Hand-over after the visit to the dairy's chilled store

They want a laser-guided driverless carrier that takes roll cages of milk from the filling hall to the store rows, two at a time. People push them now. The cages' castors ice up and jam, so the cages must travel off the floor. We would build 45 a year.

- **Load:** two cages one behind the other, 500 kg together. Each is 420 deep, 660 wide and 1,300 high. Beneath its floor is a free tunnel 200 high and 380 wide. Rows stand 40 mm apart.
- **Handling:** castors at least 60 mm clear of the floor; raised in 6 s at most; 60,000 lifts a year for ten years. Cages are often loaded off centre and must not tip in bends.
- **Travel:** 1.5 m/s on the main runs, ramps of 3 %, turning inside a 3.2 m circle.
- **Size:** at most 2,000 long, 750 wide and 2,300 high. Empty mass at most 1,000 kg, for their goods lift.
- **Guidance:** the reflectors already hang about 2.0 m above the floor.
- **Surroundings:** 2 to 8 °C, damp, floor often wet. Nothing may drip near the milk.
- **Energy:** four hours between charges, charging without a person.
- **Safety:** ISO 3691-4; people walk in the same aisles.
- **Upkeep:** their own fitters, with hand tools. One person must be able to get the battery onto a trolley.
- **Cost:** 45,000 euro to build, and no more than 10,000 euro of tooling for the whole vehicle.

We have a general machine-building shop with machining, sheet work, welding and assembly. Foundries, moulders, gear cutters, platers, painters and electronics firms are within reach.

**Design reasoning**

**Getting under two cages**

Two cages are 840 long, so with a stop at the load face their centre lies about 480 behind the body. I first consider a counterbalanced truck. With its front axle 60 inside the body, the load moment is 500 kg × 0.54 m = 270 kg m. If I spend the whole length and mass allowance, 1,000 kg at perhaps 0.45 m gives 450 kg m. That is a ratio of 1.7 before braking, and it leaves no length or mass to spare. The cages offer a tunnel 200 × 380, so I put a wheeled leg in it and need no ballast.

One wide tine, an inverted channel, drops over the leg. It is 320 wide, which leaves 30 each side in the tunnel. Lowered, its top is at 115; in travel it is at 300, so the castors hang 100 clear. The leg is 85 high and carries four 74 mm rollers in a rocking bogie, 610 behind the load face.

The leg has no height for swivelling wheels, and this settles the drive. Two differential wheels in the body would turn the vehicle about their own axle and drag the leg's rollers sideways. One steered drive wheel, turning ±90°, makes the vehicle pivot about the bogie instead. The far front corner then swings at √(1,390² + 325²) = 1,430, a circle of 2.9 m. Two sprung castors steady the body.

**Loads and drives**

I estimate 900 kg empty, with the centre of gravity about 210 in front of the load face. Laden weight is 13.7 kN. With the castors at their 3.6 kN preload, moments about the drive wheel put about 6 kN on the bogie. The two leg rails are 25.4 thick and 65 deep where they enter the body: 6 kN × 0.61 m over 35,800 mm³ is 102 MPa in S355. Inside the body they sweep up to 205 high, and only there are they welded to the chassis.

A 3 % ramp with 2 % rolling resistance needs 0.05 × 13.7 kN = 690 N. The drive gives 105 Nm at a radius of 115, or 910 N, and 750°/s there is 1.5 m/s. Steering at standstill needs about 0.7 × 4.4 kN × 19 mm = 58 Nm; the servo gives 150 Nm through 40:1 and an 18 to 90 tooth pair.

For the lift, hydraulics would be compact, but a leaking hose drips beside milk. I use a 32 × 10 ball screw. Load, carriage and tine weigh about 600 kg, so 5.9 kN against a rated 12 kN. At 40 mm/s the 185 mm stroke takes 4.6 s. The load's lever to the guides is 544, and the rollers stand 370 apart: 4.9 kN × 544 / 370 = 7.2 kN, shared by two rollers at each height. The nut sits on a ball seat under the carriage shelf, so it follows the screw when the carriage leans.

The tine is folded from 8 mm stainless 304. It needs no paint where cages scrape it, and it is not magnetic, so two sensors beneath it can feel the cages' steel. At the root, 4.9 kN × 446 mm over 33,600 mm³ gives 65 MPa at the lower edges. The weld to the root plate goes through the full thickness, and its toes are ground, because every lift loads it. Six M16 bolts hold the root plate, so the tine can be replaced.

**Keeping the tops still**

A cage's centre is about 550 above the tine. The tine's bends leave its top flat for 140 to each side. If the cage is loaded 60 off centre, only 80 of that remains, and it tips at 80 / 550 × 9.81 = 1.4 m/s². A bend of 1.2 m radius at 1.5 m/s gives 1.9. The tops must be held. Side rails would have to enter the 40 mm between rows and would leave little for steering error, so an arm comes down from above.

Held cages can still take the vehicle over with them. Laden, its centre of gravity is perhaps 650 up and 140 inside the line from rollers to castor: 140 / 650 × 9.81 = 2.1 m/s². Once the outer castor has sunk its 12, that centre leans out by about 50, and a load 60 off centre takes 500 × 60 / 1,400 = 21 more: 69 / 650 × 9.81 = 1.0, less than the bend's 1.9. So the safety controller must allow the drive wheel 1.5 m/s only up to 11° of steering, where the pull is 1.5² × sin 11° / 1.12 m = 0.4 m/s². Beyond that angle it must stop the vehicle above 0.7 m/s, and the vehicle computer must slow down before each bend. Neither is set up yet. The drive wheel is never nearer the turning centre than its 1.12 m from the bogie, so the pull is then at most 0.7² / 1.12 = 0.4 m/s². At that speed a cage loaded 60 off centre would stand unheld too; the arm is kept for worse loading and for knocks.

The arm has 100 mm of stroke. From its top position the pad comes down about 68 to a raised cage, then closes 12 of spring travel and bottoms. Two switches report contact at about 140 N. A Tr16 × 2 screw has a lead angle of 2.4°, so it locks itself and needs no brake. The screw stands 542 in front of the cages' centre, so at 1 kN the guide blocks, 70 apart in height, see 1 kN × 542 / 70 = 7.7 kN over two rails.

Two 127 × 63.5 box posts guide the carriage and carry the arm. The head that ties them together lifts the navigation scanner to the reflectors, above any cage.

**Plate, folds and no moulds**

The tooling limit decides the look. Moulded covers for body, hood and doors would need several large tools, so the shell is steel sheet, 3 mm for the most part and 5 mm low down, with flat facets and straight folds, laser-cut and bent. The chassis is S355 plate, mostly 19 and 25 mm, laser-cut and welded. Welding moves things, so the seats for the arm's guides are milled afterwards, in one set-up on each weldment. Pivots, housings and spacers are turned. Only the steering ring and pinion need gear cutting. Drives, slewing ring, ball screw, castors, battery, scanners and controllers are bought.

**Power, stops and cables**

The battery is 24 V, 210 Ah, or 5.0 kWh. Steady laden running takes 275 N × 1.5 m/s = 0.41 kW at the floor, about 0.65 kW from the battery with losses and electronics. Using 80 % gives about six hours. A collector set into the floor plate lowers its shoes onto floor contacts for charging.

Each stop channel drops one of two main contactors in series and one safe-torque-off line, and either channel drops the brakes. A safety scanner watches from the right front corner; edges guard both flanks and a bumper guards the leg's tip. The scanner sees ahead, but not along the flanks. At 90° of steering and 0.7 m/s their front ends swing sideways at 0.7 × 1.31 / 1.12 = 0.8 m/s. Braked at 2 m/s², that takes 0.8² / 4 = 0.16 m to stop, far more than the edges' depth of 18 mm, so people beside the flanks must be detected too before release, say by a safety scanner looking along each. Nothing watches for people behind the load at speed, so travel load first is held to 0.1 m/s. The cages are wider than the bumper and could still crush someone against a wall, so people must be detected across the load's full width before release. A safety scanner at the arm's tip, looking down behind the cages, is one way. Still to be worked out are its field at each height of the arm, how it tells a person from the cages it backs up to, its stopping distance, and its place within the 195 that are left of the length.

Head cables run down inside the posts. The arm's cable hangs in a loop inside the left post, behind a slot 120 long. Leads from the leg's tip pass between the rollers in steel tube. Free loops above the traction motor take the ±90°.

**Building and reaching it**

The mast is welded first and its ears are milled; then it joins base, leg, deck and shell. Bogie and castors follow. The drive unit goes up into the deck from below, and the carriage goes down into its channels from above. Then come arm, head, battery, panel and covers.

Three doors and the hood open with quarter-turn locks. The battery's plug and its management lead are pulled, two clamps behind the right door come off, and the battery slides out on polyethylene runners: 80 kg × 9.81 × 0.2 = 160 N. With a skirt off, a window in the side plate reaches the wheel bolts.

**Check**

- Payload 500 kg: tine, leg rails and lift drive carry it in the sums above; the carriage and its welds are to be tested with a proof load. Ten years of lifts, 600,000 cycles: to be tested. The tine's weld at its two bends sees more than a simple beam sum shows and is the first place to watch.
- Castor clearance: met, 100 mm against 60. Lift time: met, 4.6 s against 6.
- Cages steady in bends: at 1.5 m/s the whole vehicle could tip, so it must be held to 0.7 m/s there, by a limit still to be set: 0.4 m/s² against 1.0 with the load 60 off centre; to be tested with off-centre loads.
- Speed: met, 1.5 m/s on straight runs with the body leading. Backing into a row is slow, roughly 9 s for the tine's length.
- Ramp: force met, 910 N against 690 N. Grip is to be tested on a wet floor. The castors can take up to 5.2 kN, which leaves about 2.2 kN on the drive wheel when empty. As its tyre wears, castor shims must come out, one for each 2 mm.
- Turning circle: met, 2.9 m against 3.2.
- Size: met, 1,805 × 677 × 2,053 over bumper, locks, edges and scanner, against 2,000 × 750 × 2,300.
- Rows 40 apart: a row's neighbours stand 660 + 2 × 40 = 740 apart, which leaves the body about 32 each side; the steering error is to be tested against that.
- Mass: 900 kg by estimate, to be weighed.
- Reflectors: met, the scanner's window lies between 1,985 and 2,053.
- Cold and damp: to be tested. No drips: to be tested; there are no hydraulics, but the drive's gearbox has an oil bath, so its shaft seal matters.
- Four hours: about six by estimate, to be tested cold. Charging without a person: provided for, docking to be tested.
- ISO 3691-4: not met behind the load, nor beside the flanks in tight turns; the rest to be tested, stopping distance and stability in bends above all. The arm's own scanner guards only the arm's height.
- Hand tools: drive wheel, rollers, castors and tine are held by screws, but a jack is needed as well; we must ask whether their fitters have one. Battery change: a pull of about 160 N by estimate, to be tested.
- Cost and tooling: not costed; the parts list has still to be priced against 45,000 euro, and the tooling against 10,000. Folded covers, laser-cut plate and bought drives serve them.

The detection behind the load and beside the flanks isn't in the model that follows yet. I won't release the vehicle for their aisles without it, nor before the speed limit in bends is set and tested.

design.py (build123d, millimetres) builds the pieces and their assembly, and ends with product, the parts list, where each made piece names the folder of its shop programs. Its other words: bodies: what moves as one, the first standing still; joins: how the copies of a body hold; joints: a tree, each at 0 in the pose drawn; stops: copies that meet at the end of a range; loops: pins that close a linkage; couples: gears, screws, belts and cables; rolls: how it runs on the floor; springs: their two ends; cables: drawn only; order: each copy with the way it comes from, and how far; show: about six seconds of the product at work; along: threaded on before the wire is fixed; carries: the load of its use; yearly: how many are made in a year; spec: the ratings, loads, sizes and flows of such a product; drives: what moves each axis; tools: tool points with their payload. Part 1 of 5:

FILE: design.py
"""Laser-guided carrier for two roll cages. The body end is the front (+x); x = 0 is the rear face of the posts."""
from functools import cache
from math import acos, cos, degrees, pi, radians, sin, tan

from build123d import *


# ---- Stock and threads
T2, T3, T5, T6, T8, T10, T13, T16, T19, T25 = 1.9, 3.04, 4.76, 6.35, 7.94, 9.53, 12.7, 15.88, 19.05, 25.4
PITCH = {3: 0.5, 4: 0.7, 5: 0.8, 6: 1, 8: 1.25, 10: 1.5, 12: 1.75, 16: 2}
CLEAR = {3: 3.4, 4: 4.5, 5: 5.5, 6: 6.6, 8: 9, 10: 11, 16: 17.5}
PANEL_HOLE = 22.3  # IEC 60947-5-1 operators and quarter-turn locks


def both(points):
    """The points and their mirror images across the first axis."""
    return [(u, side * v) for u, v in points for side in (-1, 1)]


def grid(us, vs):
    return [(u, v) for u in us for v in vs]


def ring(d, count, start=0, at=(0, 0)):
    return [(at[0] + d / 2 * cos(radians(start + 360 * k / count)), at[1] + d / 2 * sin(radians(start + 360 * k / count))) for k in range(count)]


def pattern(places, points):
    return [p for place in places for p in moved(points, place)]


def moved(points, at):
    return [(u + at[0], v + at[1]) for u, v in points]


def symmetric(half):
    """A closed outline from its half on the positive side of the first axis."""
    return [*half, *((-p[0], *p[1:]) for p in reversed(half))]


# ---- Body
LENGTH, HALF, CORNER_R = 780, 325, 12
INNER, FRAME = HALF - T3, HALF - T5
SHOULDER_Z, SHOULDER_FALL, TOP_Z, FACET, HOOD_FALL = 1000, 1, 1130, 47, 3
HOOD_X, SEAM_Z, SEAM_FALL = 260, 887, 2
SKIRT_Z, SKIRT_TOP, SHELL_Z, NOSE_X, NOSE_Z = 46, 231, 234, 700, 115
DOOR_X, DOOR_END, DOOR_Z, DOOR_TOP, DOOR_RISE, DOOR_GAP, DOOR_LIP = 130.5, 725, 362, 862, 1, 3.5, 18
WALL_END, FRONT_DOOR_Z, FRONT_DOOR_TOP = 756.5, 373, 841
LOCK_X, LOCK_Y, LOCK_Z, HOOD_LOCK_Z, LOCK_GRIP, CAM_REACH, CAM_W = 675, -252, (454, 760), 965, T3 + T16, 52, 22
SIDE_PIVOT, FRONT_PIVOT, PIVOT_D, KNUCKLE_R, HINGE_Z = (142, HALF - 10), (LENGTH - 10, HALF - 10), 5, 5.5, (386, 820)
JAMB_X, JAMB_W, JAMB_Z, JAMB_TOP, FRONT_JAMB_Y, RIM = 718, 25, 380, 832, -299.5, 20
DOOR_GASKET_W, REBATE = 10, T16 - T13
HOOD_AXIS_UP, HOOD_HINGE_Y, HOOD_OPENS, GASKET_W, HOOK_REACH = 6, 170, 70, 12, 38
LEAF_SCREWS = grid([22], [-15, 15])
STAY_FOOT_X, STAY_HEAD, STAY_Y, STAY_EYE = 320, (710, 915), 280, 10
SKIRT_SCREWS, SKIRT_REAR_SCREWS = grid([660, 686], [198, 218]) + grid([686], [85, 140]), grid([292], [70, 200])
SCANNER_WINDOW = (-248, -189, 143, 194)
STOP_X, STOP_UP = 195, 70
ISOLATOR_X, ISOLATOR_SCREWS = 199, both([(0, 26)])
DISPLAY_UP, DISPLAY_SIZE, DISPLAY_BACK, DISPLAY_SCREWS = 95, (168, 118), (140, 90), grid([-77, 77], [-40, 40])
OPERATOR_UP, KEY_Y, BLACK_BUTTON_Y, WHITE_BUTTON_Y, SELECTOR_Y, PENDANT = 108, -216, (-170, -134, 154), 118, 190, (-232, 42)


def shoulder(x):
    return SHOULDER_Z - x * tan(radians(SHOULDER_FALL))


def seam(x):
    """The top edge of the side walls."""
    return SEAM_Z - (x - HOOD_X) * tan(radians(SEAM_FALL))


def door_top(x):
    return DOOR_TOP - (x - DOOR_X) * tan(radians(SEAM_FALL))


def door_foot(x):
    return DOOR_Z + (x - DOOR_X) * tan(radians(DOOR_RISE))


def facet_y(x, z):
    return HALF - (z - shoulder(x)) / tan(radians(FACET))


def hood_top(x):
    return TOP_Z + HOOD_AXIS_UP * (1 - 1 / cos(radians(HOOD_FALL))) - (x - HOOD_X) * tan(radians(HOOD_FALL))


# ---- Chassis
POST_X, POST_W, POST_Y, POST_R, POST_CABLE_Z, POST_WAY = 127, 63.5, 230, 9.5, 930, 32
POSTS, EARS, LEG_RAILS = ("Right post", "Left post"), ("Right ear", "Left ear"), ("Right leg rail", "Left leg rail")
SERVICE_WINDOW = (365, 625, 80, 210)
POST_IN, POST_OUT = POST_Y - POST_W / 2, POST_Y + POST_W / 2
BASE_Z, DECK_Z = 25, 329
FLOOR, DECK_TOP, BULKHEAD_FRONT = BASE_Z + T25, DECK_Z + T25, POST_X + T25
SIDE_IN, BAY_X, BAY_Y = FRAME - T19, NOSE_X - T25, -110
EDGE_X, EDGE_SCREW_X, EDGE_Z = (-10, 712), (60, 350, 640), 36
CASTOR_X, CASTOR_Y, CASTOR_H, CASTOR_D, CASTOR_TRAIL, CASTOR_WELL = 256, 198, 180, 125, 35, 204
CASTOR_SCREWS, CASTOR_SHIMS = grid([-52.5, 52.5], [-40, 40]), 2
CASTOR_SEAT = CASTOR_H + CASTOR_SHIMS * T2
HOIST_X, HOIST_Z = (60, 660), 95  # four M12 threads behind the skirts take hoist rings or jack brackets
COLLECTOR_X, COLLECTOR_SIZE, COLLECTOR_SCREWS = 250, (110, 100), grid([-40, 40], [-62, 62])
SCANNER_Y, SCANNER_Z, SCANNER_SCREWS = -215, 66, grid([-36, 36], [55, 130])
BATTERY_X, BATTERY_SIZE, BATTERY_LIP, FOOT = 290, (180, 520, 400), 18, 6
RUNNER_SIZE, RUNNER_X, RUNNER_SCREWS, RUNNER_SINK = (40, 15), (BATTERY_X - 60, BATTERY_X + 60), grid([0], [-280, 0, 280]), 1
BATTERY_Z, FOOT_END, STOP_H, STOP_BOLT = DECK_TOP + RUNNER_SIZE[1], 13, 33, 10
BATTERY_BOLTS = grid([BATTERY_X - 22, BATTERY_X + 22], [side * (BATTERY_SIZE[1] / 2 + FOOT_END + STOP_BOLT) for side in (-1, 1)])
BATTERY_GUIDE, BATTERY_GUIDE_Y = (20, 25, 3), (100, 290)  # angle section
DECK_WAYS = [(585, -205), (752, 90), (560, 275)]
LEG_WAY, TINE_WAY, EDGE_WAY_X, BUMPER_WAY_Y = (-75, 98), (60, 200), 400, 26

# ---- Drive and steering
DRIVE_X, DRIVE_WELL, WHEEL_D, WHEEL_W, WHEEL_BOLTS = 510, 300, 230, 75, ring(84, 5, 90)
IDLER_Y, SPUR_RATIO, BEVEL_RATIO, STEER_RATIO = -75, 4, 6, 40
MODULE, RING_TEETH, PINION_TEETH, BACKLASH, GEAR_Z, GEAR_BORE, PINION_W = 3, 90, 18, 0.15, 275, 150, 22
PINION_Y, PINION_Z, SHAFT_D, KEY = MODULE * (RING_TEETH + PINION_TEETH) / 2, GEAR_Z - 1.5, 20, 6
SLEW_D, SLEW_SPIGOT, SLEW_H, SLEW_OUTER_BOLTS, SLEW_INNER_BOLTS = 280, 228, 30, ring(256, 8, 22.5), ring(185, 8, 22.5)
STEER_PILOT, STEER_SCREWS, CENTRE_SWITCH_Z = 50, grid([-33, 33], [-33, 33]), 247

# ---- Leg
LEG_HALF, LEG_Z, LEG_TOP, LEG_STEP, LEG_TIP, TIP_TOP = 130, 20, 85, -868, -985, 50
LEG_IN = LEG_HALF - T25
LEG_ROOT_TOP, LEG_SWEEP, LEG_SWEEP_R, LEG_WELD_X = 205, 60, 50, 70  # the rails deepen inside the body, and are welded only there
TIE_X, TIE_W, LEG_COVER_X, TIE_SCREW_IN, TIE_SCREW_Y = (-835, -475), 60, (-830, -480), 17, 80
BOGIE_X, BOGIE_Z, TRUNNION_D, TRUNNION_SCREWS, BUSH_D = -610, 48, 40, grid([-13, 13], [0]), 44
TRUNNION_FLANGE, TRUNNION_FLAT, TRUNNION_SEAT, TRUNNION_COLLAR, SEAT_R = 48, 21, 5, 1, 7
ROLLER_D, ROLLER_W, ROLLER_X, AXLE_D, SPACER_L, BEARING_6204 = 74, 70, 62, 20, 10, (20, 47, 14)
ROCKER_IN, AXLE_END, SPACER_FLOAT, TIP_WAY_Y = ROLLER_W + 2 * SPACER_L, 16, 0.2, 34
CONDUIT_D, CONDUIT_WALL, CONDUIT_R, CONDUIT_RISE, CONDUIT_X, CONDUIT_Z = 14, 1.5, 45, 20, (-835, -790, -435), (LEG_TOP - T3 - T25 - 7, 68)
DUCT_X, DUCT_Y, DUCT_Z = (-310, 30), CONDUIT_D / 2 - LEG_IN, 55
TIP_Z, TIP_SCREW_X, TIP_SENSOR_Y, BUMPER_SCREW_Y, BUMPER_HALF, BUMPER_D = 24, [-950], 48, 92, 145, 35
TIP_MID = TIP_Z + T25 / 2

# ---- Lift
LIFT_DOWN, LIFT_UP = 185, 15
BUFFER_H, BUFFER_X = 15, 50
TINE_HALF, TINE_TOP, TINE_DEPTH, TINE_TIP, TINE_NOSE, TIP_HALF, TIP_DEPTH = 160, 300, 88, -975, -860, 130, 38
TINE_SHEET = T8
CAGE_SENSOR_X, CAGE_SENSOR_SCREWS, CAGE_SENSOR_Z = (-690, -265), grid([-20, 20], [0]), TINE_TOP - TINE_SHEET - T6
CARRIAGE_X, CARRIAGE_HALF, CARRIAGE_TOP, NOTCH_HALF, NOTCH_TOP, TINE_CABLE_Y = -2, 197, 870, 135, 274, 60
ROOT_X, ROOT_TOP, NUT_BARS, NUT_BAR_BOLTS = CARRIAGE_X - T13 - T19, 322, grid([-178, 178], [267]), grid([0], [-35, 0, 35])
TINE_BOLTS, STUB_WASHER, SHIM = pattern(NUT_BARS, NUT_BAR_BOLTS), 6, 1
HEEL_Y, HEEL_Z, HEEL_L, HEEL_W, HEEL_SCREW_Z = 100, 350, 298, 40, (60, 238)
STRIP_Y, STRIP_Z, STRIP_L, STRIP_SIZE, STRIP_SCREW_Z = 223, 32, 654, (20, 40), (47, 327, 607)
COVER_X, COVER_HALF, COVER_Z, COVER_SCREW_Z, COVER_TOP_SCREWS = -20, 243, 688, (705, 900), grid([-165, 0, 165], [1112])
CHANNEL, CHANNEL_TOP, GUIDE_X, GUIDE_Z, GUIDE_D, STUB_D, STUB_L = (85, 40, 11), 725, POST_X / 2, (285, 655), 62.5, 25, 15
CHEEK_IN, SHELF_Z, SCREW_X, SCREW_D, SCREW_LEAD, LIFT_RATIO = 140, 605, 66, 32, 10, 12
CHEEK_TOE_X, CHEEK_TOE_Z, CHEEK_TOE_R = 15, TINE_TOP - TINE_DEPTH + 6, 20  # the toe drops behind the base plate
NUT_D, NUT_SCREWS, CARTRIDGE_D, CARTRIDGE_FLANGE, CARTRIDGE_BOLTS = 50, [p for start in (-45, 0, 45) for p in ring(65, 2, start)], 70, (112, 12), ring(96, 4, 45)
NUT_PLATE, NUT_PINS, NUT_PIN_L, NUT_FLOAT, BALL_SEAT, BALL_SEAT_RECESS = (104, 25), ring(84, 2, 90), 40, 1.5, (68, 20), 2
NUT_PLATE_TOP = SHELF_Z - BALL_SEAT[1] + BALL_SEAT_RECESS
NUT_Z = NUT_PLATE_TOP - NUT_PLATE[1]
BEARING_7205, LANTERN_H, LIFT_HEAD_BOLT_Y = (25, 52, 15), 30, (-175, -80, 80, 175)
LIFT_HEAD_TOP, BUFFERS = CHANNEL_TOP + T25, both([(BUFFER_X, CHEEK_IN + T16 / 2)])
THRUST_Z, LANTERN_Z = CHANNEL_TOP + 3, LIFT_HEAD_TOP + CARTRIDGE_FLANGE[1]
LIFT_GEAR_Z, LIFT_KEY_Z = LANTERN_Z + LANTERN_H, THRUST_Z + 60
LIMIT_SWITCHES = [(90, SHELF_Z + LIFT_UP + 15), (90, SHELF_Z - LIFT_DOWN + 4)]

# ---- Head
HEAD_Z, HEAD_BEVEL, HEAD_TOP, HEAD_LONG, HEAD_SHORT, HEAD_KINK = 1657, 65, 1814, 405, 210, -97
HEAD_BOLTS, HEAD_WAY = grid([28, 99], [0]), 32
LID_H, LID_BEVEL, LID_SCREWS = 20, 11, grid([26, HEAD_LONG - 26], [-HALF + 26, HEAD_KINK - 26])
LUG_REACH, GLAND_D = 16, 20  # M20 x 1.5
NAV, PEDESTAL, PEDESTAL_H, NAV_SCREWS, NAV_SPACER = (107, 86), 120, 48, ring(164, 3, 30), 25
AERIALS, HEAD_LAMP, INDICATOR_X, INDICATOR_SIZE, FRONT_GLAND_Y = [(299, 25), (174, 287)], (253, -114), 60, (26, 56), 30
RADIO, RADIO_SCREWS = (POST_X / 2, 0), both([(0, 58)])

# ---- Stabiliser arm
ARM_HALF, ARM_TOP, ARM_DEPTH, ARM_TIP, ARM_STROKE = 228, 1557, 60, -975, 100
HOUSING_TOP, HOUSING_HALF, HOUSING_X, ARM_STOP_Z, ARM_LAMP_Y = 1615, 180, -872, 1588, 65
EAR_X, EAR_IN, EAR_Z, SLOT_Y = 18, 123, 1422, 142
RAIL_Y, RAIL_Z, RAIL_L, RAIL_W, RAIL_H, BLOCK_W = 171.5, 1413, 240, 20, 28, 42  # size 20 guide
BLOCK_Z, RAIL_SEAT, BLOCK_SEAT = (RAIL_Z + 35, RAIL_Z + RAIL_L - ARM_STROKE - 35), 2, 1.5
RAIL_SCREWS, BLOCK_SCREWS = grid([0], [30 + 60 * k for k in range(4)]), grid([-16, 16], [-16, 16])
RAIL_GROOVES = [(-RAIL_Y - RAIL_W / 2 - 2, RAIL_W / 2 - RAIL_Y), (RAIL_Y - RAIL_W / 2 - 2, RAIL_Y + RAIL_W / 2 + 2)]  # the right rail lies against a datum shoulder
ARM_ROOT_FRONT = EAR_X - RAIL_H + RAIL_SEAT
ARM_ROOT_X, KNEE_X = ARM_ROOT_FRONT - T19, -45
ARM_SCREW, ARM_LEAD, BRACKET_Z, BRACKET_SCREW_Z = (62, -SLOT_Y), 2, 1590, (6.2, 19.2)  # the screw stands in line with the ear's slot
ARM_NUT_SCREWS, ARM_MOTOR_SCREWS = ring(31, 2, 0), ring(52, 4, 45)
RIB_Y, BRIDGE_X, PIN_Y, PIN_D, PIN_L, PAD_TRAVEL = 147, (-780, -220), 110, 12, 45, 12
PLATE_TOP, PLATE_X, PAD_X, PAD_HALF = ARM_TOP - ARM_DEPTH - PAD_TRAVEL, (-970, -100), (-880, -120), 200
PLATE_LIP, PLATE_LIP_FALL = 28, 45
BRIDGE_Z = PLATE_TOP + PIN_L - T6
SPRING_WIRE, SPRING_D, SPRING_COILS, SPRING_FREE = 1.6, 19, 8, 44
EYE_X, EYE_W, EYE_Z, EYE_SCREWS = -970, 60, (1507, 1525, 1551), grid([42, 66], [1535])
READER, READER_SIZE, READER_SCREWS, READER_LEAD = (-92, 1508), (56, 46, 36), grid([-18, 18], [12]), (0, 12)
ARM_BOX, ARM_BOX_SIZE, ARM_BOX_SCREWS, ARM_BOX_PORTS = (-560, 1534), (160, 36, 28), grid([-88, 88], [0]), grid([25 * k - 62.5 for k in range(6)], [0])
TRUNK_X, TRUNK_Y, TRUNK_Z, RIB_WAY, TRUNK_GLAND, TRUNK_SLOT = -420, 214, 1536, 20, 12, (12, ARM_STROKE + 20)  # the way of the arm's cable

# ---- Electrical panel; places are (y, z)
PANEL_X, PANEL_HALF, PANEL_Z, PANEL_TOP, UPRIGHT = 647, 270, 375, 840, 30
PANEL_SCREWS = grid([-PANEL_HALF + UPRIGHT / 2, PANEL_HALF - UPRIGHT / 2], [400, 810])
CONTROLLERS, CONTROLLER_SCREWS = grid([-160, 0, 160], [455]), grid([-68, 68], [-55, 55])
PLUS_STUD, MINUS_STUD, PHASE_STUDS, STUD_H, BAR_W, FEED_Y = (0, -5), (0, -50), grid([-4, 22, 48], [45]), 55, 20, 68
PLUS_Z, MINUS_Z, DEVICE_Z, POLE, POLE_H, CONTACTOR_PITCH = CONTROLLERS[0][1] + PLUS_STUD[1], CONTROLLERS[0][1] + MINUS_STUD[1], 652, 15, 60, 62
CONTACTORS = grid([-FEED_Y - POLE - k * CONTACTOR_PITCH for k in (2, 1, 0)], [DEVICE_Z])  # the charge contactor, and the two main ones in series
POLES = pattern(CONTACTORS, grid([-POLE, POLE], [0]))  # the collector lands on the first, the battery on the third; the last feeds the plus bar
CONVERTER, BOARD, ARM_DRIVER, COMPUTER, CONTROL_FUSE, ARM_FUSE = (32, DEVICE_Z), (145, DEVICE_Z), (243, DEVICE_Z), (-125, 780), (-158, 718), (252, 520)
FUSE_SCREWS, CONTACTOR_SCREWS, CONVERTER_SCREWS, COMPUTER_SCREWS = both([(0, 45)]), both([(0, 38)]), both([(0, 46)]), grid([-98, 98], [0])
DRIVER_SCREWS, BRANCH_REACH = both([(0, 58)]), 38
BOARD_SIZE, BOARD_HOLES, STANDOFF = (130, 100), grid([-60, 60], [-45, 45]), 12
DIN_RAIL, DIN_L, DIN_SCREWS, DIN_Y = (115, 780), 230, grid([-107, 107], [0]), (50, 115, 180)  # EN 60715 top-hat rail, 35 x 7.5
BOARD_PLUGS = {"contactor 1": (-54, 26), "contactor 2": (-54, 0), "enable": (-54, -26), "supply": (54, 29), "stop": (54, 1), "precharge": (54, -28)}
LOW_SLOT, HIGH_SLOT, POWER_WAY_Z = 570, 718, 555
MOTOR_WAY, MOTOR_WAYS, SIGNAL_WAY, POWER_WAYS = (120, 40), grid([8, 168], [LOW_SLOT]), (160, 22), [(POLES[k][0], POWER_WAY_Z) for k in (0, 2)]
GUARD_H, BUS_GUARD, BUS_GUARD_SCREWS, POLE_GUARD, POLE_GUARD_SCREWS = 85, (-262, 262, 382, 472), grid([-250, 250], [435]), (-262, -30, 590, 700), grid([-250, -42], [DEVICE_Z])
TRAY_Y, TRAY_W, TRAY_Z, TRAY_TAB, TRAY_SCREWS = 137, 190, 850, 34, [(-52, 828), (52, 828)]


# ---- Planes and features
def plan(z):
    return Plane.XY.offset(z)


def across(x):
    """Sketched in (y, z), facing forward."""
    return Plane.YZ.offset(x)


def along(y):
    """Sketched in (x, z), facing the right side (-y)."""
    return Plane.XZ.offset(-y)


def facing(point, way, x_dir=None):
    return Plane(point, x_dir=x_dir, z_dir=way)


def profile(points, on=Plane.XY):
    """A closed outline; a third number rounds that corner."""
    with BuildSketch(on, mode=Mode.PRIVATE) as sketch:
        with BuildLine():
            Polyline(*(p[:2] for p in points), close=True)
        make_face()
        for u, v, r in (p for p in points if len(p) > 2):
            fillet(sketch.vertices().sort_by_distance((u, v, 0))[0], r)
    return sketch.sketch


def rectangle(u0, u1, v0, v1, r=0):
    return [(u, v, r) if r else (u, v) for u, v in ((u0, v0), (u1, v0), (u1, v1), (u0, v1))]


def centred(width, height, r=0, at=(0, 0)):
    return rectangle(at[0] - width / 2, at[0] + width / 2, at[1] - height / 2, at[1] + height / 2, r)


def slab(points, z0, z1, on=Plane.XY, mode=Mode.ADD):
    extrude(profile(points, on.offset(z0)), z1 - z0, dir=on.z_dir, mode=mode)


def pocket(points, z0, z1, on=Plane.XY):
    slab(points, z0, z1, on, Mode.SUBTRACT)


def bosses(d, points, z0, z1, on=Plane.XY, mode=Mode.ADD):
    with Locations(*(on.location * Pos(u, v, (z0 + z1) / 2) for u, v in points)):
        Cylinder(d / 2, abs(z1 - z0), mode=mode)


def holes(d, points, z0, z1, on=Plane.XY):
    bosses(d, points, z0, z1, on, Mode.SUBTRACT)


def turned(steps, points=((0, 0),), on=Plane.XY, mode=Mode.ADD):
    """A body of revolution through (diameter, z) corners, at each point."""
    section = profile([(d / 2, *rest) for d, *rest in steps], Plane.XZ)
    body = revolve(section, Axis.Z, mode=Mode.PRIVATE)
    with Locations(*(on.location * Pos(u, v) for u, v in points)):
        add(body, mode=mode)


def blind_taps(d, points, depth, on):
    """Tapped holes into the face on that plane, drilled three pitches deeper."""
    core, drilled = round(d - PITCH[d] + 0.001, 1), depth + 3 * PITCH[d]
    turned([(0, 0), (d, 0), (d, -depth), (core, -depth), (core, -drilled), (0, -drilled - core / 2 / tan(radians(59)))], points, on, Mode.SUBTRACT)


def countersinks(d, points, depth, on):
    """Through holes for ISO 10642 heads in the face on that plane."""
    head, hole = 2.24 * d, CLEAR[d]
    turned([(0, 0), (head, 0), (hole, (hole - head) / 2), (hole, -depth), (0, -depth)], points, on, Mode.SUBTRACT)


def hexagon(flats):
    return ring(flats / cos(radians(30)), 6)


def box_section(width, height, wall, r, length):
    slab(centred(width, height, r), 0, length)
    pocket(centred(width - 2 * wall, height - 2 * wall, r - wall), 0, length)


def folded(panels, bends, t, radius=None):
    """Sheet of thickness t behind the panels' outer faces, bent where a pair is listed; other meeting edges stay open for a corner weld."""
    r, gap, relief = radius or t, 0.25, t / 2
    panels = {name: [Vector(p) for p in points] for name, points in panels.items()}
    corners = [p for points in panels.values() for p in points]
    middle, normal, sides = sum(corners, Vector()) / len(corners), {}, {}
    for name, points in panels.items():
        n = sum((p.cross(q) for p, q in zip(points, points[1:] + points[:1])), Vector()).normalized()
        if n.dot(points[0] - middle) < 0:
            n, points = -n, points[::-1]
        normal[name], sides[name] = n, list(zip(points, points[1:] + points[:1]))

    def neighbour(name, p, q):
        way = (q - p).normalized()
        for other in panels:
            for a, b in sides[other] if other != name else []:
                if max((a - p).cross(way).length, (b - p).cross(way).length) < 1e-3 and min((a - p).dot(way), (q - p).length) - max((b - p).dot(way), 0) > 1:
                    return other

    pairs, tangent = [set(pair) for pair in bends], {}
    for name in panels:
        lines = []
        for p, q in sides[name]:
            other, way = neighbour(name, p, q), (q - p).normalized()
            bent = {name, other} in pairs
            lean = tan(acos(normal[name].dot(normal[other])) / 2) if other else 0
            lines.append((p + normal[name].cross(way) * ((r + t) * lean if bent else t * lean + gap * bool(other)), way, other if bent else None))
        trimmed = [a + u * ((b - a).cross(v).dot(normal[name]) / u.cross(v).dot(normal[name])) for (a, u, _), (b, v, _) in zip(lines[-1:] + lines, lines)]
        extrude(Face(Wire.make_polygon(trimmed)), t, dir=-normal[name], clean=False)
        for k, (_, way, other) in enumerate(lines):
            if other:
                after = (k + 1) % len(lines)
                tangent[name, other] = trimmed[k] + way * relief * bool(lines[k - 1][2]), trimmed[after] - way * relief * bool(lines[after][2])
    for first, second in bends:
        (p, q), (a, b) = tangent[first, second], tangent[second, first]
        way, n = (q - p).normalized(), normal[first]
        start, end = max(0, (b - p).dot(way)), min((q - p).length, (a - p).dot(way))
        edge = [p + way * start, p + way * end]
        section = Face(Wire.make_polygon([*edge, edge[1] - n * t, edge[0] - n * t]))
        revolve(section, Axis(p - n * (r + t), n.cross(normal[second])), degrees(acos(n.dot(normal[second]))))


def gear_outline(teeth):
    """Involute teeth, 20 degrees, the first on +x."""
    pitch_r = MODULE * teeth / 2
    base, root, tip = pitch_r * cos(radians(20)), pitch_r - 1.25 * MODULE, pitch_r + MODULE
    involute = lambda r: tan(acos(base / r)) - acos(base / r)
    half = lambda r: (pi * MODULE / 2 - BACKLASH) / (2 * pitch_r) + involute(pitch_r) - involute(max(r, base))
    polar = lambda r, a: Vector(r * cos(a), r * sin(a))
    low, edges = max(base, root), []
    radii = [low + (tip - low) * (k / 5) ** 1.5 for k in range(6)]
    for a in (2 * pi * k / teeth for k in range(teeth)):
        for side in (-1, 1):
            edges.append(Edge.make_spline([polar(r, a + side * half(r)) for r in radii]))
            if low > root:
                edges.append(Edge.make_line(polar(root, a + side * half(low)), polar(low, a + side * half(low))))
        edges.append(Edge.make_three_point_arc(polar(tip, a - half(tip)), polar(tip, a), polar(tip, a + half(tip))))
        edges.append(Edge.make_three_point_arc(polar(root, a + half(low)), polar(root, a + pi / teeth), polar(root, a + 2 * pi / teeth - half(low))))
    outline = Face(Wire(edges))
    return outline.fillet_2d(MODULE / 2, [v for v in outline.vertices() if v.center().length < root + 0.01]) if low > root else outline


def lateral(side, points):
    return [(x, side * y, z) for x, y, z in points]


CENTRE = [(0, 0)]
TRAY_HOLES = pattern(grid([-TRAY_Y, TRAY_Y], [0]), TRAY_SCREWS)


# ================================================================ Chassis
@cache
def make_base():
    """Floor plate with wells for the wheels"""
    rear = [(14, FRAME), (14, POST_OUT + 2), (4, POST_OUT - 4), (0, POST_OUT - 4), (0, POST_IN - 2), (20, POST_IN - 2, 4), (20, LEG_HALF + 5), (LEG_WELD_X, LEG_HALF + 5),
            (LEG_WELD_X, LEG_HALF + 0.25), (POST_X, LEG_HALF + 0.25), (POST_X, LEG_IN - 0.25), (LEG_WELD_X, LEG_IN - 0.25)]
    front = [(NOSE_X, -FRAME), (NOSE_X, -SIDE_IN), (BAY_X, -SIDE_IN), (BAY_X, BAY_Y), (NOSE_X, BAY_Y), (NOSE_X, FRAME)]
    with BuildPart() as part:
        slab([*rear, *((x, -y, *r) for x, y, *r in reversed(rear)), *front], 0, T25)
        holes(DRIVE_WELL, [(DRIVE_X, 0)], 0, T25)
        holes(CASTOR_WELL, both([(CASTOR_X, CASTOR_Y)]), 0, T25)
        pocket(centred(COLLECTOR_SIZE[0] + 2, COLLECTOR_SIZE[1] + 2, 6, (COLLECTOR_X, 0)), 0, T25)
        blind_taps(6, moved(COLLECTOR_SCREWS, (COLLECTOR_X, 0)) + BUFFERS, 14, plan(T25))
        for side in (-1, 1):
            pocket(centred(26, 80, 8, (EDGE_WAY_X, side * FRAME)), 0, T25)  # lead of the safety edge
            for x in EDGE_SCREW_X:
                blind_taps(5, CENTRE, 12, facing((x, side * FRAME, EDGE_Z - BASE_Z), (0, side, 0)))
    return part.part


@cache
def make_bulkhead():
    """Ties the posts to the drive bay"""
    ear = door_top(POST_X) + 6
    with BuildPart() as part:
        slab(symmetric([(FRAME, FLOOR), (FRAME, DECK_TOP), (POST_OUT, DECK_TOP, 12), (POST_OUT, ear, 12), (INNER, ear), (INNER, seam(BULKHEAD_FRONT))]), 0, T25)
        holes(40, [LEG_WAY, TINE_WAY], 0, T25)
        holes(CLEAR[10], grid(LIFT_HEAD_BOLT_Y, [CHANNEL_TOP + T25 / 2]), 0, T25)
        holes(12, LIMIT_SWITCHES, 0, T25)  # M12 x 1
        blind_taps(5, TRAY_HOLES, 12, plan(T25))
    return part.part


@cache
def make_side_plate():
    """Side of the drive bay; behind the skirt, a window reaches wheel bolts, pinion and collector"""
    with BuildPart() as part:
        slab([(BULKHEAD_FRONT, FLOOR), (NOSE_X, FLOOR), (NOSE_X, NOSE_Z), (NOSE_X + 40, NOSE_Z), (NOSE_X + 40, DECK_Z), (BULKHEAD_FRONT, DECK_Z)], 0, T19)
        holes(5, SKIRT_SCREWS, 0, T19)
        holes(12, [(HOIST_X[1], HOIST_Z)], 0, T19)
        pocket(rectangle(*SERVICE_WINDOW, 20), 0, T19)
    return part.part


@cache
def make_hoist_lug():
    """Between post and skirt, it carries a rear lifting thread"""
    with BuildPart() as part:
        slab([(POST_OUT, FLOOR), (FRAME, FLOOR), (FRAME, HOIST_Z + 30, 8), (POST_OUT, HOIST_Z + 60)], 0, T25)
        blind_taps(12, CENTRE, 24, facing((FRAME, HOIST_Z, T25 / 2), (1, 0, 0)))
    return part.part


@cache
def make_front_wall():
    with BuildPart() as part:
        slab(rectangle(BAY_Y, SIDE_IN, FLOOR, DECK_Z), 0, T25)
        holes(12, [(0, CENTRE_SWITCH_Z)], 0, T25)  # M12 x 1
    return part.part


@cache
def make_bay_wall():
    """Carries the personnel scanner."""
    with BuildPart() as part:
        slab(rectangle(-SIDE_IN, BAY_Y + 20, FLOOR, DECK_Z), 0, T25)
        holes(CLEAR[6], moved(SCANNER_SCREWS, (SCANNER_Y, SCANNER_Z)), 0, T25)
    return part.part


@cache
def make_castor_bridge():
    """Castor seat"""
    with BuildPart() as part:
        slab([(BULKHEAD_FRONT - CASTOR_X, -72), (84, -72, 30), (84, SIDE_IN - CASTOR_Y), (BULKHEAD_FRONT - CASTOR_X, SIDE_IN - CASTOR_Y)], 0, T19)
        holes(10, CASTOR_SCREWS, 0, T19)
    return part.part


@cache
def make_castor_shim():
    """One comes out for each 2 mm that the drive tyre wears"""
    with BuildPart() as part:
        slab(centred(135, 110, 10), 0, T2)
        holes(CLEAR[10], CASTOR_SCREWS, 0, T2)
    return part.part


@cache
def make_deck():
    """Carries the slewing ring, steering motor, battery and panel"""
    with BuildPart() as part:
        slab([(BULKHEAD_FRONT, -INNER), (LENGTH - T3, -INNER, CORNER_R), (LENGTH - T3, INNER, CORNER_R), (BULKHEAD_FRONT, INNER)], 0, T25)
        holes(SLEW_SPIGOT, [(DRIVE_X, 0)], 0, T25)
        holes(CLEAR[10], moved(SLEW_OUTER_BOLTS, (DRIVE_X, 0)), 0, T25)
        holes(STEER_PILOT, [(DRIVE_X, PINION_Y)], 0, T25)
        blind_taps(6, moved(STEER_SCREWS, (DRIVE_X, PINION_Y)), 13, plan(T25))
        holes(8, BATTERY_BOLTS, 0, T25)
        blind_taps(6, pattern(grid(RUNNER_X, [0]), RUNNER_SCREWS), 13, plan(T25))
        for d, way in zip((80, 30, 40), DECK_WAYS):
            holes(d, [way], 0, T25)
    return part.part


TRUNK_SLOT_AT = (TRUNK_Y - POST_Y, TRUNK_Z - ARM_STROKE / 2 - FLOOR)


def post(slotted):
    with BuildPart() as part:
        box_section(POST_X, POST_W, T6, POST_R, HEAD_Z - T13 - FLOOR)
        heights = [STRIP_Z + z for z in STRIP_SCREW_Z] + list(COVER_SCREW_Z)
        holes(6, grid([0], [z - FLOOR for z in heights]), 0, T6, across(-POST_X / 2))
        holes(POST_WAY, [(0, POST_CABLE_Z - FLOOR)], -T6, 0, across(POST_X / 2))  # cable way
        if slotted:
            pocket(centred(*TRUNK_SLOT, 5, TRUNK_SLOT_AT), 0, T6, across(-POST_X / 2))  # the arm's cable rides in here
    return part.part


@cache
def make_right_post():
    return post(False)


@cache
def make_left_post():
    return post(True)


@cache
def make_post_cap():
    with BuildPart() as part:
        slab(centred(POST_X, POST_W, POST_R), 0, T13)
        holes(10, moved(HEAD_BOLTS, (-POST_X / 2, 0)), 0, T13)
        holes(HEAD_WAY, CENTRE, 0, T13)
    return part.part


def ear(side, milled=True):
    """Slotted lug on each post that carries the arm, with a milled seat for its guide blocks."""
    at = lambda points: [(side * y, *rest) for y, *rest in points]
    with BuildPart() as part:
        slab(at([(POST_IN, EAR_Z), (POST_IN, HEAD_Z - T13), (EAR_IN, HEAD_Z - T13, 35), (EAR_IN, EAR_Z, 35)]), 0, T16)
        pocket(at(centred(15, ARM_STROKE + T25 + 10, 4, (SLOT_Y, BRACKET_Z + T25 / 2 - ARM_STROKE / 2))), 0, T16)
        if milled:
            pocket(at(rectangle(EAR_IN, RAIL_Y + BLOCK_W / 2 + 1, EAR_Z, HEAD_Z)), 0, BLOCK_SEAT)
            holes(CLEAR[5], at(pattern(grid([RAIL_Y], BLOCK_Z), BLOCK_SCREWS)), 0, T16)
    return part.part


@cache
def make_right_ear():
    return ear(-1)


@cache
def make_left_ear():
    return ear(1)


@cache
def make_guide_channel():
    width, height, wall = CHANNEL
    with BuildPart() as part:
        slab(symmetric([(width / 2, 0), (width / 2, height), (width / 2 - wall, height), (width / 2 - wall, wall)]), 0, CHANNEL_TOP - FLOOR)
    return part.part


@cache
def make_upright():
    """Holds the electrical panel"""
    with BuildPart() as part:
        slab(centred(T13, UPRIGHT), 0, PANEL_TOP - DECK_TOP)
        holes(6, {(0, z - DECK_TOP) for _, z in PANEL_SCREWS}, 0, T13, across(-T13 / 2))
    return part.part


# ================================================================ Leg
def leg_rail(seat=None):
    """seat: the z from which the trunnion's seat is sunk into the inner face; the vehicle stands on the seat's ceiling"""
    knee = LEG_SWEEP_R * tan(radians(LEG_SWEEP / 2))
    crest = knee + (LEG_ROOT_TOP - LEG_TOP) / tan(radians(LEG_SWEEP))
    half, ceiling = TRUNNION_FLANGE / 2 + 0.1, BOGIE_Z + TRUNNION_FLAT
    with BuildPart() as part:
        slab([(POST_X, LEG_Z), (POST_X, LEG_ROOT_TOP), (crest, LEG_ROOT_TOP, 12), (knee, LEG_TOP, LEG_SWEEP_R), (LEG_STEP, LEG_TOP, 6), (LEG_STEP - 12, TIP_TOP, 6), (LEG_TIP, TIP_TOP), (LEG_TIP, LEG_Z)], 0, T25)
        holes(CLEAR[8], moved(TRUNNION_SCREWS, (BOGIE_X, BOGIE_Z)) + grid(TIP_SCREW_X, [TIP_MID]), 0, T25)
        if seat is not None:
            pocket(rectangle(BOGIE_X - half, BOGIE_X + half, 0, ceiling, SEAT_R), seat, seat + TRUNNION_SEAT)
    return part.part


@cache
def make_right_leg_rail():
    return leg_rail(0)


@cache
def make_left_leg_rail():
    return leg_rail(T25 - TRUNNION_SEAT)


@cache
def make_leg_tie():
    with BuildPart() as part:
        slab(centred(TIE_W, 2 * LEG_IN), 0, T25)
        blind_taps(5, both([(TIE_SCREW_IN, TIE_SCREW_Y)]), 12, plan(T25))
        holes(CONDUIT_D + 0.5, [(0, CONDUIT_Z[1] + 0.25 - LEG_TOP + T3 + T25)], -TIE_W / 2, TIE_W / 2, Plane.YZ)  # the conduit lies in here
    return part.part


CONDUIT_CREST = CONDUIT_X[1] + (CONDUIT_Z[1] - CONDUIT_Z[0]) / tan(radians(CONDUIT_RISE))
CONDUIT_WAY = [(CONDUIT_X[0], 0, CONDUIT_Z[0]), (CONDUIT_X[1], 0, CONDUIT_Z[0]), (CONDUIT_CREST, 0, CONDUIT_Z[1]), (CONDUIT_X[2], 0, CONDUIT_Z[1])]


@cache
def make_leg_conduit():
    """Steel tube that takes the tip's leads under the rear tie, between the rollers and through the front tie"""
    with BuildPart() as part:
        with BuildLine():
            FilletPolyline(*CONDUIT_WAY, radius=CONDUIT_R)
        with BuildSketch(across(CONDUIT_X[0])), Locations((0, CONDUIT_Z[0])):
            Circle(CONDUIT_D / 2)
            Circle(CONDUIT_D / 2 - CONDUIT_WALL, mode=Mode.SUBTRACT)
        sweep()
    return part.part


@cache
def make_rail_conduit():
    """Takes them on along the right rail, at the height where that has no bending stress"""
    with BuildPart() as part:
        bosses(CONDUIT_D, CENTRE, 0, DUCT_X[1] - DUCT_X[0])
        holes(CONDUIT_D - 2 * CONDUIT_WALL, CENTRE, 0, DUCT_X[1] - DUCT_X[0])
    return part.part


LEG_COVER_SCREWS = both([(TIE_X[0] + TIE_SCREW_IN, TIE_SCREW_Y), (TIE_X[1] - TIE_SCREW_IN, TIE_SCREW_Y)])


@cache
def make_leg_cover():
    with BuildPart() as part:
        slab(rectangle(*LEG_COVER_X, 6 - LEG_IN, LEG_IN - 6, 4), 0, T3)
        holes(CLEAR[5], LEG_COVER_SCREWS, 0, T3)
    return part.part


@cache
def make_tip_block():
    """Screwed between the rails, it spaces them for welding; its two windows hold the obstacle sensors."""
    wall, root = 20, LEG_STEP - 7
    with BuildPart() as part:
        slab(rectangle(LEG_TIP, root, -LEG_IN, LEG_IN), 0, T25)
        for side in (-1, 1):
            pocket(centred(72, 60, 6, (LEG_TIP + wall + 36, side * TIP_SENSOR_Y)), 0, T25)
            for x in TIP_SCREW_X:
                blind_taps(8, CENTRE, 17, facing((x, side * LEG_IN, T25 / 2), (0, side, 0)))
            blind_taps(6, CENTRE, 13, facing((LEG_TIP, side * BUMPER_SCREW_Y, T25 / 2), (-1, 0, 0)))
        holes(12, grid([-TIP_SENSOR_Y, TIP_SENSOR_Y], [T25 / 2]), 0, wall, across(LEG_TIP))  # M12 x 1
        holes(7, [(BUMPER_WAY_Y, T25 / 2)], 0, wall, across(LEG_TIP))  # lead of the bumper
        holes(14, grid([-TIP_WAY_Y, TIP_WAY_Y], [T25 / 2]), -wall, 0, across(root))  # the leads go on through here
    return part.part


AXLES, ROCKER_END = grid([-ROLLER_X, ROLLER_X], [ROLLER_D / 2 - BOGIE_Z]), 21


@cache
def make_rocker():
    """Side of the tandem bogie"""
    with BuildPart() as part:
        slab(symmetric([(ROLLER_X + ROCKER_END, -30, 12), (ROLLER_X + ROCKER_END, 9, 12), (22, 30, 20)]), 0, T13)
        holes(BUSH_D, CENTRE, 0, T13)
        holes(AXLE_END, AXLES, 0, T13)
        for x, z in AXLES:
            holes(6, CENTRE, 0, ROCKER_END, facing((x, z, T13 / 2), (x, 0, 0)))  # set screw
    return part.part


@cache
def make_axle():
    """Slips into both rockers, where set screws hold it, so that a roller is changed with hand tools"""
    length, seat = 2 * (ROCKER_IN + T13), AXLE_END - 0.04
    end = [(0, 0), (seat - 2, 0), (seat, 1), (seat, T13), (AXLE_D - 1, T13), (AXLE_D, T13 + 0.5)]
    with BuildPart() as part:
        turned(end + [(d, length - z) for d, z in reversed(end)])
    return part.part


def spacer(outside, bore, length):
    turned([(bore + 1, 0), (outside - 1, 0), (outside, 0.5), (outside, length - 0.5), (outside - 1, length), (bore + 1, length), (bore, length - 0.5), (bore, 0.5)])


@cache
def make_roller_spacer():
    """Bears on the inner ring only, and leaves it end float"""
    with BuildPart() as part:
        spacer(27, AXLE_D + 0.2, SPACER_L - SPACER_FLOAT)
    return part.part


def trunnion(flat=True):
    """The bogie rocks on two of these; the flat of the flange bears in the rail's seat, and the screws only hold it there"""
    collar, length = TRUNNION_SEAT + TRUNNION_COLLAR, LEG_IN + TRUNNION_SEAT - ROCKER_IN
    with BuildPart() as part:
        turned([(0, 0), (TRUNNION_FLANGE, 0), (TRUNNION_FLANGE, collar), (TRUNNION_D - 0.06, collar), (TRUNNION_D - 0.06, length - 1), (TRUNNION_D - 2.06, length), (0, length)])
        holes(8, TRUNNION_SCREWS, 0, length)
        if flat:
            pocket(rectangle(-TRUNNION_D, TRUNNION_D, TRUNNION_FLAT, TRUNNION_D), 0, collar)
    return part.part


@cache
def make_trunnion():
    return trunnion()


# ================================================================ Shell, doors and hood
@cache
def make_side_wall():
    opening = DOOR_END + DOOR_GAP
    with BuildPart() as part:
        slab([(POST_X, SHELL_Z), (WALL_END, SHELL_Z), (WALL_END, seam(WALL_END)), (POST_X, seam(POST_X)), (POST_X, door_top(POST_X) + DOOR_GAP),
              (opening, door_top(opening) + DOOR_GAP, 3), (opening, door_foot(opening) - DOOR_GAP, 3), (POST_X, door_foot(POST_X) - DOOR_GAP)], 0, T3)
    return part.part


def rear_column(side):
    """Rear corner of the body, with the slope that runs up to the post."""
    foot = lambda x, y: (x, y, shoulder(x) + (HALF - y) * tan(radians(FACET)))
    edge, top, rise = POST_OUT - 2.52, POST_OUT + 2.3, T3 + T3
    with BuildPart() as part:
        folded({"side": lateral(side, [(0, HALF, SHELL_Z), (POST_X, HALF, SHELL_Z), foot(POST_X, HALF), foot(0, HALF)]),
                "rear": lateral(side, [(0, edge, SKIRT_Z), (0, HALF, SKIRT_Z), foot(0, HALF), foot(0, top), (0, edge, foot(0, top)[2] - rise)]),
                "slope": lateral(side, [foot(0, HALF), foot(POST_X, HALF), foot(POST_X, top), foot(0, top)])}, [("side", "rear"), ("side", "slope")], T3)
        holes(CLEAR[5], [(side * y, z) for y, z in SKIRT_REAR_SCREWS], 0, T3, across(0))
    return part.part


@cache
def make_right_column():
    return rear_column(-1)


@cache
def make_left_column():
    return rear_column(1)


def front_band(z0, z1, back, t):
    """A strip across the front that wraps round both corners."""
    wrap = lambda side: lateral(side, [(back, HALF, z0), (LENGTH, HALF, z0), (LENGTH, HALF, z1), (back, HALF, z1)])
    folded({"front": [(LENGTH, y, z) for y, z in rectangle(-HALF, HALF, z0, z1)], "right": wrap(-1), "left": wrap(1)}, [("front", "right"), ("front", "left")], t, CORNER_R - t)


@cache
def make_sill():
    with BuildPart() as part:
        front_band(SHELL_Z, FRONT_DOOR_Z - DOOR_GAP, WALL_END, T3)
    return part.part


@cache
def make_lintel():
    with BuildPart() as part:
        front_band(FRONT_DOOR_TOP + DOOR_GAP, seam(LENGTH), WALL_END, T3)
    return part.part


@cache
def make_nose():
    with BuildPart() as part:
        front_band(NOSE_Z, SKIRT_TOP, NOSE_X + 0.5, T5)
        pocket(rectangle(*SCANNER_WINDOW, 3), -T5, 0, across(LENGTH))
    return part.part


@cache
def make_front_door():
    with BuildPart() as part:
        front_band(FRONT_DOOR_Z, FRONT_DOOR_TOP, WALL_END + DOOR_GAP, T3)
        holes(PANEL_HOLE, grid([LOCK_Y], LOCK_Z), -T3, 0, across(LENGTH))
    return part.part


def side_door(side):
    lip = lambda edge: lateral(side, [(DOOR_X, HALF, edge(DOOR_X)), (DOOR_END, HALF, edge(DOOR_END)), (DOOR_END, HALF - DOOR_LIP, edge(DOOR_END)), (DOOR_X, HALF - DOOR_LIP, edge(DOOR_X))])
    with BuildPart() as part:
        folded({"leaf": lip(door_foot)[:2] + lip(door_top)[1::-1], "top": lip(door_top), "foot": lip(door_foot)}, [("leaf", "top"), ("leaf", "foot")], T3)
        holes(PANEL_HOLE, grid([LOCK_X], LOCK_Z), -T3, T3, along(side * HALF))
    return part.part


@cache
def make_right_door():
    return side_door(-1)


@cache
def make_left_door():
    return side_door(1)


def skirt(side):
    with BuildPart() as part:
        folded({"side": lateral(side, [(x, HALF, z) for x, z in rectangle(T3, NOSE_X, SKIRT_Z, SKIRT_TOP)]),
                "rear": lateral(side, [(T3, y, z) for y, z in rectangle(POST_OUT + 10, HALF, SKIRT_Z, SKIRT_TOP)])}, [("side", "rear")], T5)
        holes(5, [(side * y, z) for y, z in SKIRT_REAR_SCREWS], 0, T5, across(T3))
        for x, z in SKIRT_SCREWS:
            countersinks(5, CENTRE, T5, facing((x, side * HALF, z), (0, side, 0)))
    return part.part


@cache
def make_right_skirt():
    return skirt(-1)


@cache
def make_left_skirt():
    return skirt(1)


def facet_plane(side, x, up):
    """On the sloping side of the cowl, so far above the shoulder."""
    way = Vector(tan(radians(SHOULDER_FALL)), side * tan(radians(FACET)), 1)
    return facing((x, side * (HALF - up * cos(radians(FACET))), shoulder(x) + up * sin(radians(FACET))), way)


CONSOLE = facing((LENGTH, 0, shoulder(LENGTH)), (sin(radians(FACET)), 0, cos(radians(FACET))), (0, 1, 0))
HOOD_AXIS = Location((HOOD_X, 0, TOP_Z + HOOD_AXIS_UP))
HOOD_LEAF = Plane(HOOD_AXIS * Rot(0, HOOD_FALL, 0) * Pos(0, 0, -HOOD_AXIS_UP))
HINGE_SCREWS = [p for y in (-HOOD_HINGE_Y, HOOD_HINGE_Y) for p in moved(LEAF_SCREWS, (0, y))]
OPERATORS = grid([KEY_Y, *BLACK_BUTTON_Y, WHITE_BUTTON_Y, SELECTOR_Y], [OPERATOR_UP])


@cache
def make_cowl():
    """Fixed top of the body, between the posts and the hood."""
    ends = (POST_X, HOOD_X - 2)
    foot, bend = [(x, HALF, seam(x)) for x in ends], [(x, HALF, shoulder(x)) for x in ends]
    crest = [(x, facet_y(x, TOP_Z), TOP_Z) for x in ends]
    panels = {"top": crest + lateral(-1, crest[::-1])}
    for side in (-1, 1):
        panels[f"slope {side}"], panels[f"wall {side}"] = lateral(side, bend + crest[::-1]), lateral(side, foot + bend[::-1])
    with BuildPart() as part:
        folded(panels, [pair for side in (-1, 1) for pair in (("top", f"slope {side}"), (f"slope {side}", f"wall {side}"))], T3)
        holes(CLEAR[5], [(HOOD_X - x, y) for x, y in HINGE_SCREWS], -T3, 0, plan(TOP_Z))
        holes(PANEL_HOLE, [(ISOLATOR_X, 0)], -T3, 0, plan(TOP_Z))
        holes(CLEAR[5], moved(ISOLATOR_SCREWS, (ISOLATOR_X, 0)), -T3, 0, plan(TOP_Z))
        for side in (-1, 1):
            holes(PANEL_HOLE, CENTRE, -T3, 0, facet_plane(side, STOP_X, STOP_UP))
    return part.part


@cache
def make_hood():
    rear, slope = HOOD_X + 2, tan(radians(FACET))
    brow = (shoulder(LENGTH) + LENGTH * slope - hood_top(0)) / (slope - tan(radians(HOOD_FALL)))
    foot = [(x, HALF, seam(x) + T3) for x in (rear, LENGTH)]
    bend = [(x, HALF, shoulder(x)) for x in (rear, LENGTH)]
    crest = [(x, facet_y(x, hood_top(x)), hood_top(x)) for x in (rear, brow)]
    front = lambda low, high: [low[1], high[1], *lateral(-1, [high[1], low[1]])]
    panels = {"top": crest + lateral(-1, crest[::-1]), "slope 0": front(bend, crest), "wall 0": front(foot, bend)}
    for side in (-1, 1):
        panels[f"slope {side}"], panels[f"wall {side}"] = lateral(side, bend + crest[::-1]), lateral(side, foot + bend[::-1])
    with BuildPart() as part:
        folded(panels, [pair for side in (-1, 0, 1) for pair in (("top", f"slope {side}"), (f"slope {side}", f"wall {side}"))], T3)
        holes(CLEAR[5], HINGE_SCREWS, -T3, 0, HOOD_LEAF)
        holes(PANEL_HOLE, [*OPERATORS, PENDANT], -T3, 0, CONSOLE)
        pocket(centred(DISPLAY_BACK[0] + 2, DISPLAY_BACK[1] + 2, 3, (0, DISPLAY_UP)), -T3, 0, CONSOLE)
        holes(CLEAR[4], moved(DISPLAY_SCREWS, (0, DISPLAY_UP)), -T3, 0, CONSOLE)
        holes(PANEL_HOLE, [(0, HOOD_LOCK_Z)], -T3, 0, across(LENGTH))
    return part.part


@cache
def make_hinge_pad():
    """Under the sheet, it takes the screws of a hinge leaf"""
    with BuildPart() as part:
        slab(centred(24, 50, 3, (LEAF_SCREWS[0][0], 0)), 0, T6)
        holes(5, LEAF_SCREWS, 0, T6)
    return part.part


@cache
def make_side_rim():
    """Stiffens the top of the side wall"""
    with BuildPart() as part:
        box_section(RIM, RIM, 2, 3, WALL_END - BULKHEAD_FRONT - 1)
    return part.part


@cache
def make_front_rim():
    """Stiffens the lintel"""
    with BuildPart() as part:
        box_section(RIM, RIM, 2, 3, 2 * (HALF - CORNER_R))
    return part.part

@cache
def make_side_jamb():
    """Door stop and lock keeper, rebated for the gasket"""
    with BuildPart() as part:
        slab(centred(JAMB_W, T16), 0, JAMB_TOP - JAMB_Z)
        pocket(rectangle(-JAMB_W / 2, DOOR_GASKET_W - JAMB_W / 2, T16 / 2 - REBATE, T16 / 2), 0, JAMB_TOP - JAMB_Z)
    return part.part


@cache
def make_front_jamb():
    """Door stop and lock keeper, set back for the gasket"""
    with BuildPart() as part:
        slab(centred(JAMB_W, T13), 0, seam(LENGTH) - RIM - DECK_TOP)
    return part.part


@cache
def make_hood_keeper():
    """The hood's hook turns in under its beak, straight below the lock, so a pull on the hood can't turn it back"""
    foot, beak, cam = seam(LENGTH), HOOD_LOCK_Z - HOOK_REACH, LENGTH - LOCK_GRIP
    with BuildPart() as part:
        slab([(cam - 2, foot), (cam + 6.5, foot), (cam + 6.5, foot + 6), (cam + 13, foot + 12), (cam + 13, beak + 9, 4), (cam - 10, beak + 9, 3), (cam - 10, beak), (cam + 2, beak), (cam + 2, beak - 25), (cam - 2, beak - 35)], 0, T6)
    return part.part


@cache
def make_side_hinge_arm():
    """Concealed hinge, fixed half"""
    reach, r = SIDE_PIVOT[1] - POST_OUT, KNUCKLE_R
    with BuildPart() as part:
        slab([(-13, -reach), (9, -reach), (r, -20), (r, r, r - 0.1), (-r, r, r - 0.1), (-r, -20)], 0, T6)
        holes(PIVOT_D - 0.02, CENTRE, 0, T6)
    return part.part


@cache
def make_front_hinge_arm():
    """Concealed hinge, fixed half; it hooks round the door's edge"""
    r, x, y = KNUCKLE_R, JAMB_X - FRONT_PIVOT[0], INNER - T16 - FRONT_PIVOT[1]
    with BuildPart() as part:
        slab([(x, y), (x, -32, 8), (r, -32, 8), (r, r, r - 0.1), (-r, r, r - 0.1), (-r, -18, 3), (x + JAMB_W, -18, 3), (x + JAMB_W, y)], 0, T6)
        holes(PIVOT_D - 0.02, CENTRE, 0, T6)
    return part.part


@cache
def make_door_lug():
    """Concealed hinge, moving half"""
    r, skin = KNUCKLE_R, INNER - SIDE_PIVOT[1]
    with BuildPart() as part:
        slab([(-r, -r, r - 0.1), (40, -r, 3), (40, skin), (12, skin), (7, r), (-r, r, r - 0.1)], 0, T6)
        holes(PIVOT_D + 0.3, CENTRE, 0, T6)
    return part.part


def stay_boss(length):
    """Pivot of the gas strut"""
    end = length + STAY_EYE + 0.4
    with BuildPart() as part:
        turned([(0, 0), (16, 0), (16, length), (11.8, length), (11.8, end - 0.5), (10.8, end), (0, end)])
        blind_taps(6, CENTRE, 11, plan(end))
    return part.part


@cache
def make_rim_boss():
    return stay_boss(INNER - RIM - STAY_Y)


@cache
def make_hood_boss():
    return stay_boss(INNER - STAY_Y)


@cache
def make_side_gasket():
    """Drawn free; the hood's edge squeezes the foam by 36%."""
    with BuildPart() as part:
        slab(rectangle(0, WALL_END - HOOD_X - 4, 0, GASKET_W), 0, T5)
    return part.part


@cache
def make_front_gasket():
    with BuildPart() as part:
        slab(centred(GASKET_W, 2 * (HALF - CORNER_R)), 0, T5)
    return part.part


@cache
def make_door_gasket():
    """Drawn free; the cams squeeze the foam by a third, and its push keeps them from turning"""
    with BuildPart() as part:
        slab(rectangle(0, DOOR_GASKET_W, JAMB_Z, JAMB_TOP), 0, T5)
    return part.part


# ================================================================ Load face
@cache
def make_load_cover():
    flange = lambda side: lateral(side, [(x, COVER_HALF, z) for x, z in rectangle(COVER_X, -0.5, COVER_Z, TOP_Z)])
    with BuildPart() as part:
        folded({"face": [(COVER_X, y, z) for y, z in rectangle(-COVER_HALF, COVER_HALF, COVER_Z, TOP_Z)], "right": flange(-1), "left": flange(1)}, [("face", "right"), ("face", "left")], T3)
        holes(CLEAR[6], grid([-POST_Y, POST_Y], COVER_SCREW_Z), 0, T3, across(COVER_X))
        holes(CLEAR[5], COVER_TOP_SCREWS, 0, T3, across(COVER_X))
    return part.part


@cache
def make_mast_top():
    rear, half = COVER_X + T3, POST_IN - 1
    with BuildPart() as part:
        folded({"top": [(x, y, TOP_Z) for x, y in rectangle(rear, POST_X - 0.5, -half, half)], "flange": [(rear, y, z) for y, z in rectangle(-half, half, TOP_Z - 32, TOP_Z)]}, [("top", "flange")], T3)
        holes(CLEAR[5], COVER_TOP_SCREWS, 0, T3, across(rear))
    return part.part


@cache
def make_cover_spacer():
    """Stands the load cover off the post"""
    with BuildPart() as part:
        spacer(12, CLEAR[6], -COVER_X - T3)
    return part.part


@cache
def make_wear_strip():
    with BuildPart() as part:
        slab(centred(*STRIP_SIZE), 0, STRIP_L)
        for z in STRIP_SCREW_Z:
            countersinks(6, CENTRE, STRIP_SIZE[0], facing((-STRIP_SIZE[0] / 2, POST_Y - STRIP_Y, z), (-1, 0, 0)))
    return part.part


# ================================================================ Lift
def straddle(top, r):
    """Outline of a plate that drops over the leg, with a notch for the tine's cable."""
    foot, way = TINE_TOP - TINE_DEPTH, TINE_TOP - TINE_SHEET - 1
    return [(NOTCH_HALF, foot), (CARRIAGE_HALF, foot), (CARRIAGE_HALF, top, r), (-CARRIAGE_HALF, top, r), (-CARRIAGE_HALF, foot), (-NOTCH_HALF, foot), (-NOTCH_HALF, NOTCH_TOP, 6),
            (TINE_CABLE_Y - 12, NOTCH_TOP), (TINE_CABLE_Y - 12, way, 5), (TINE_CABLE_Y + 12, way, 5), (TINE_CABLE_Y + 12, NOTCH_TOP), (NOTCH_HALF, NOTCH_TOP, 6)]


HEEL_SCREWS = grid([-HEEL_Y, HEEL_Y], [HEEL_Z + z for z in HEEL_SCREW_Z])


@cache
def make_carriage_plate():
    with BuildPart() as part:
        slab(straddle(CARRIAGE_TOP, 10), 0, T13)
        holes(CLEAR[16], TINE_BOLTS, 0, T13)
        holes(CLEAR[8], HEEL_SCREWS, 0, T13)
    return part.part


@cache
def make_nut_bar():
    """Behind the carriage plate, it takes three of the tine's bolts"""
    with BuildPart() as part:
        slab(centred(34, 106, 4), 0, T16)
        holes(16, NUT_BAR_BOLTS, 0, T16)
    return part.part
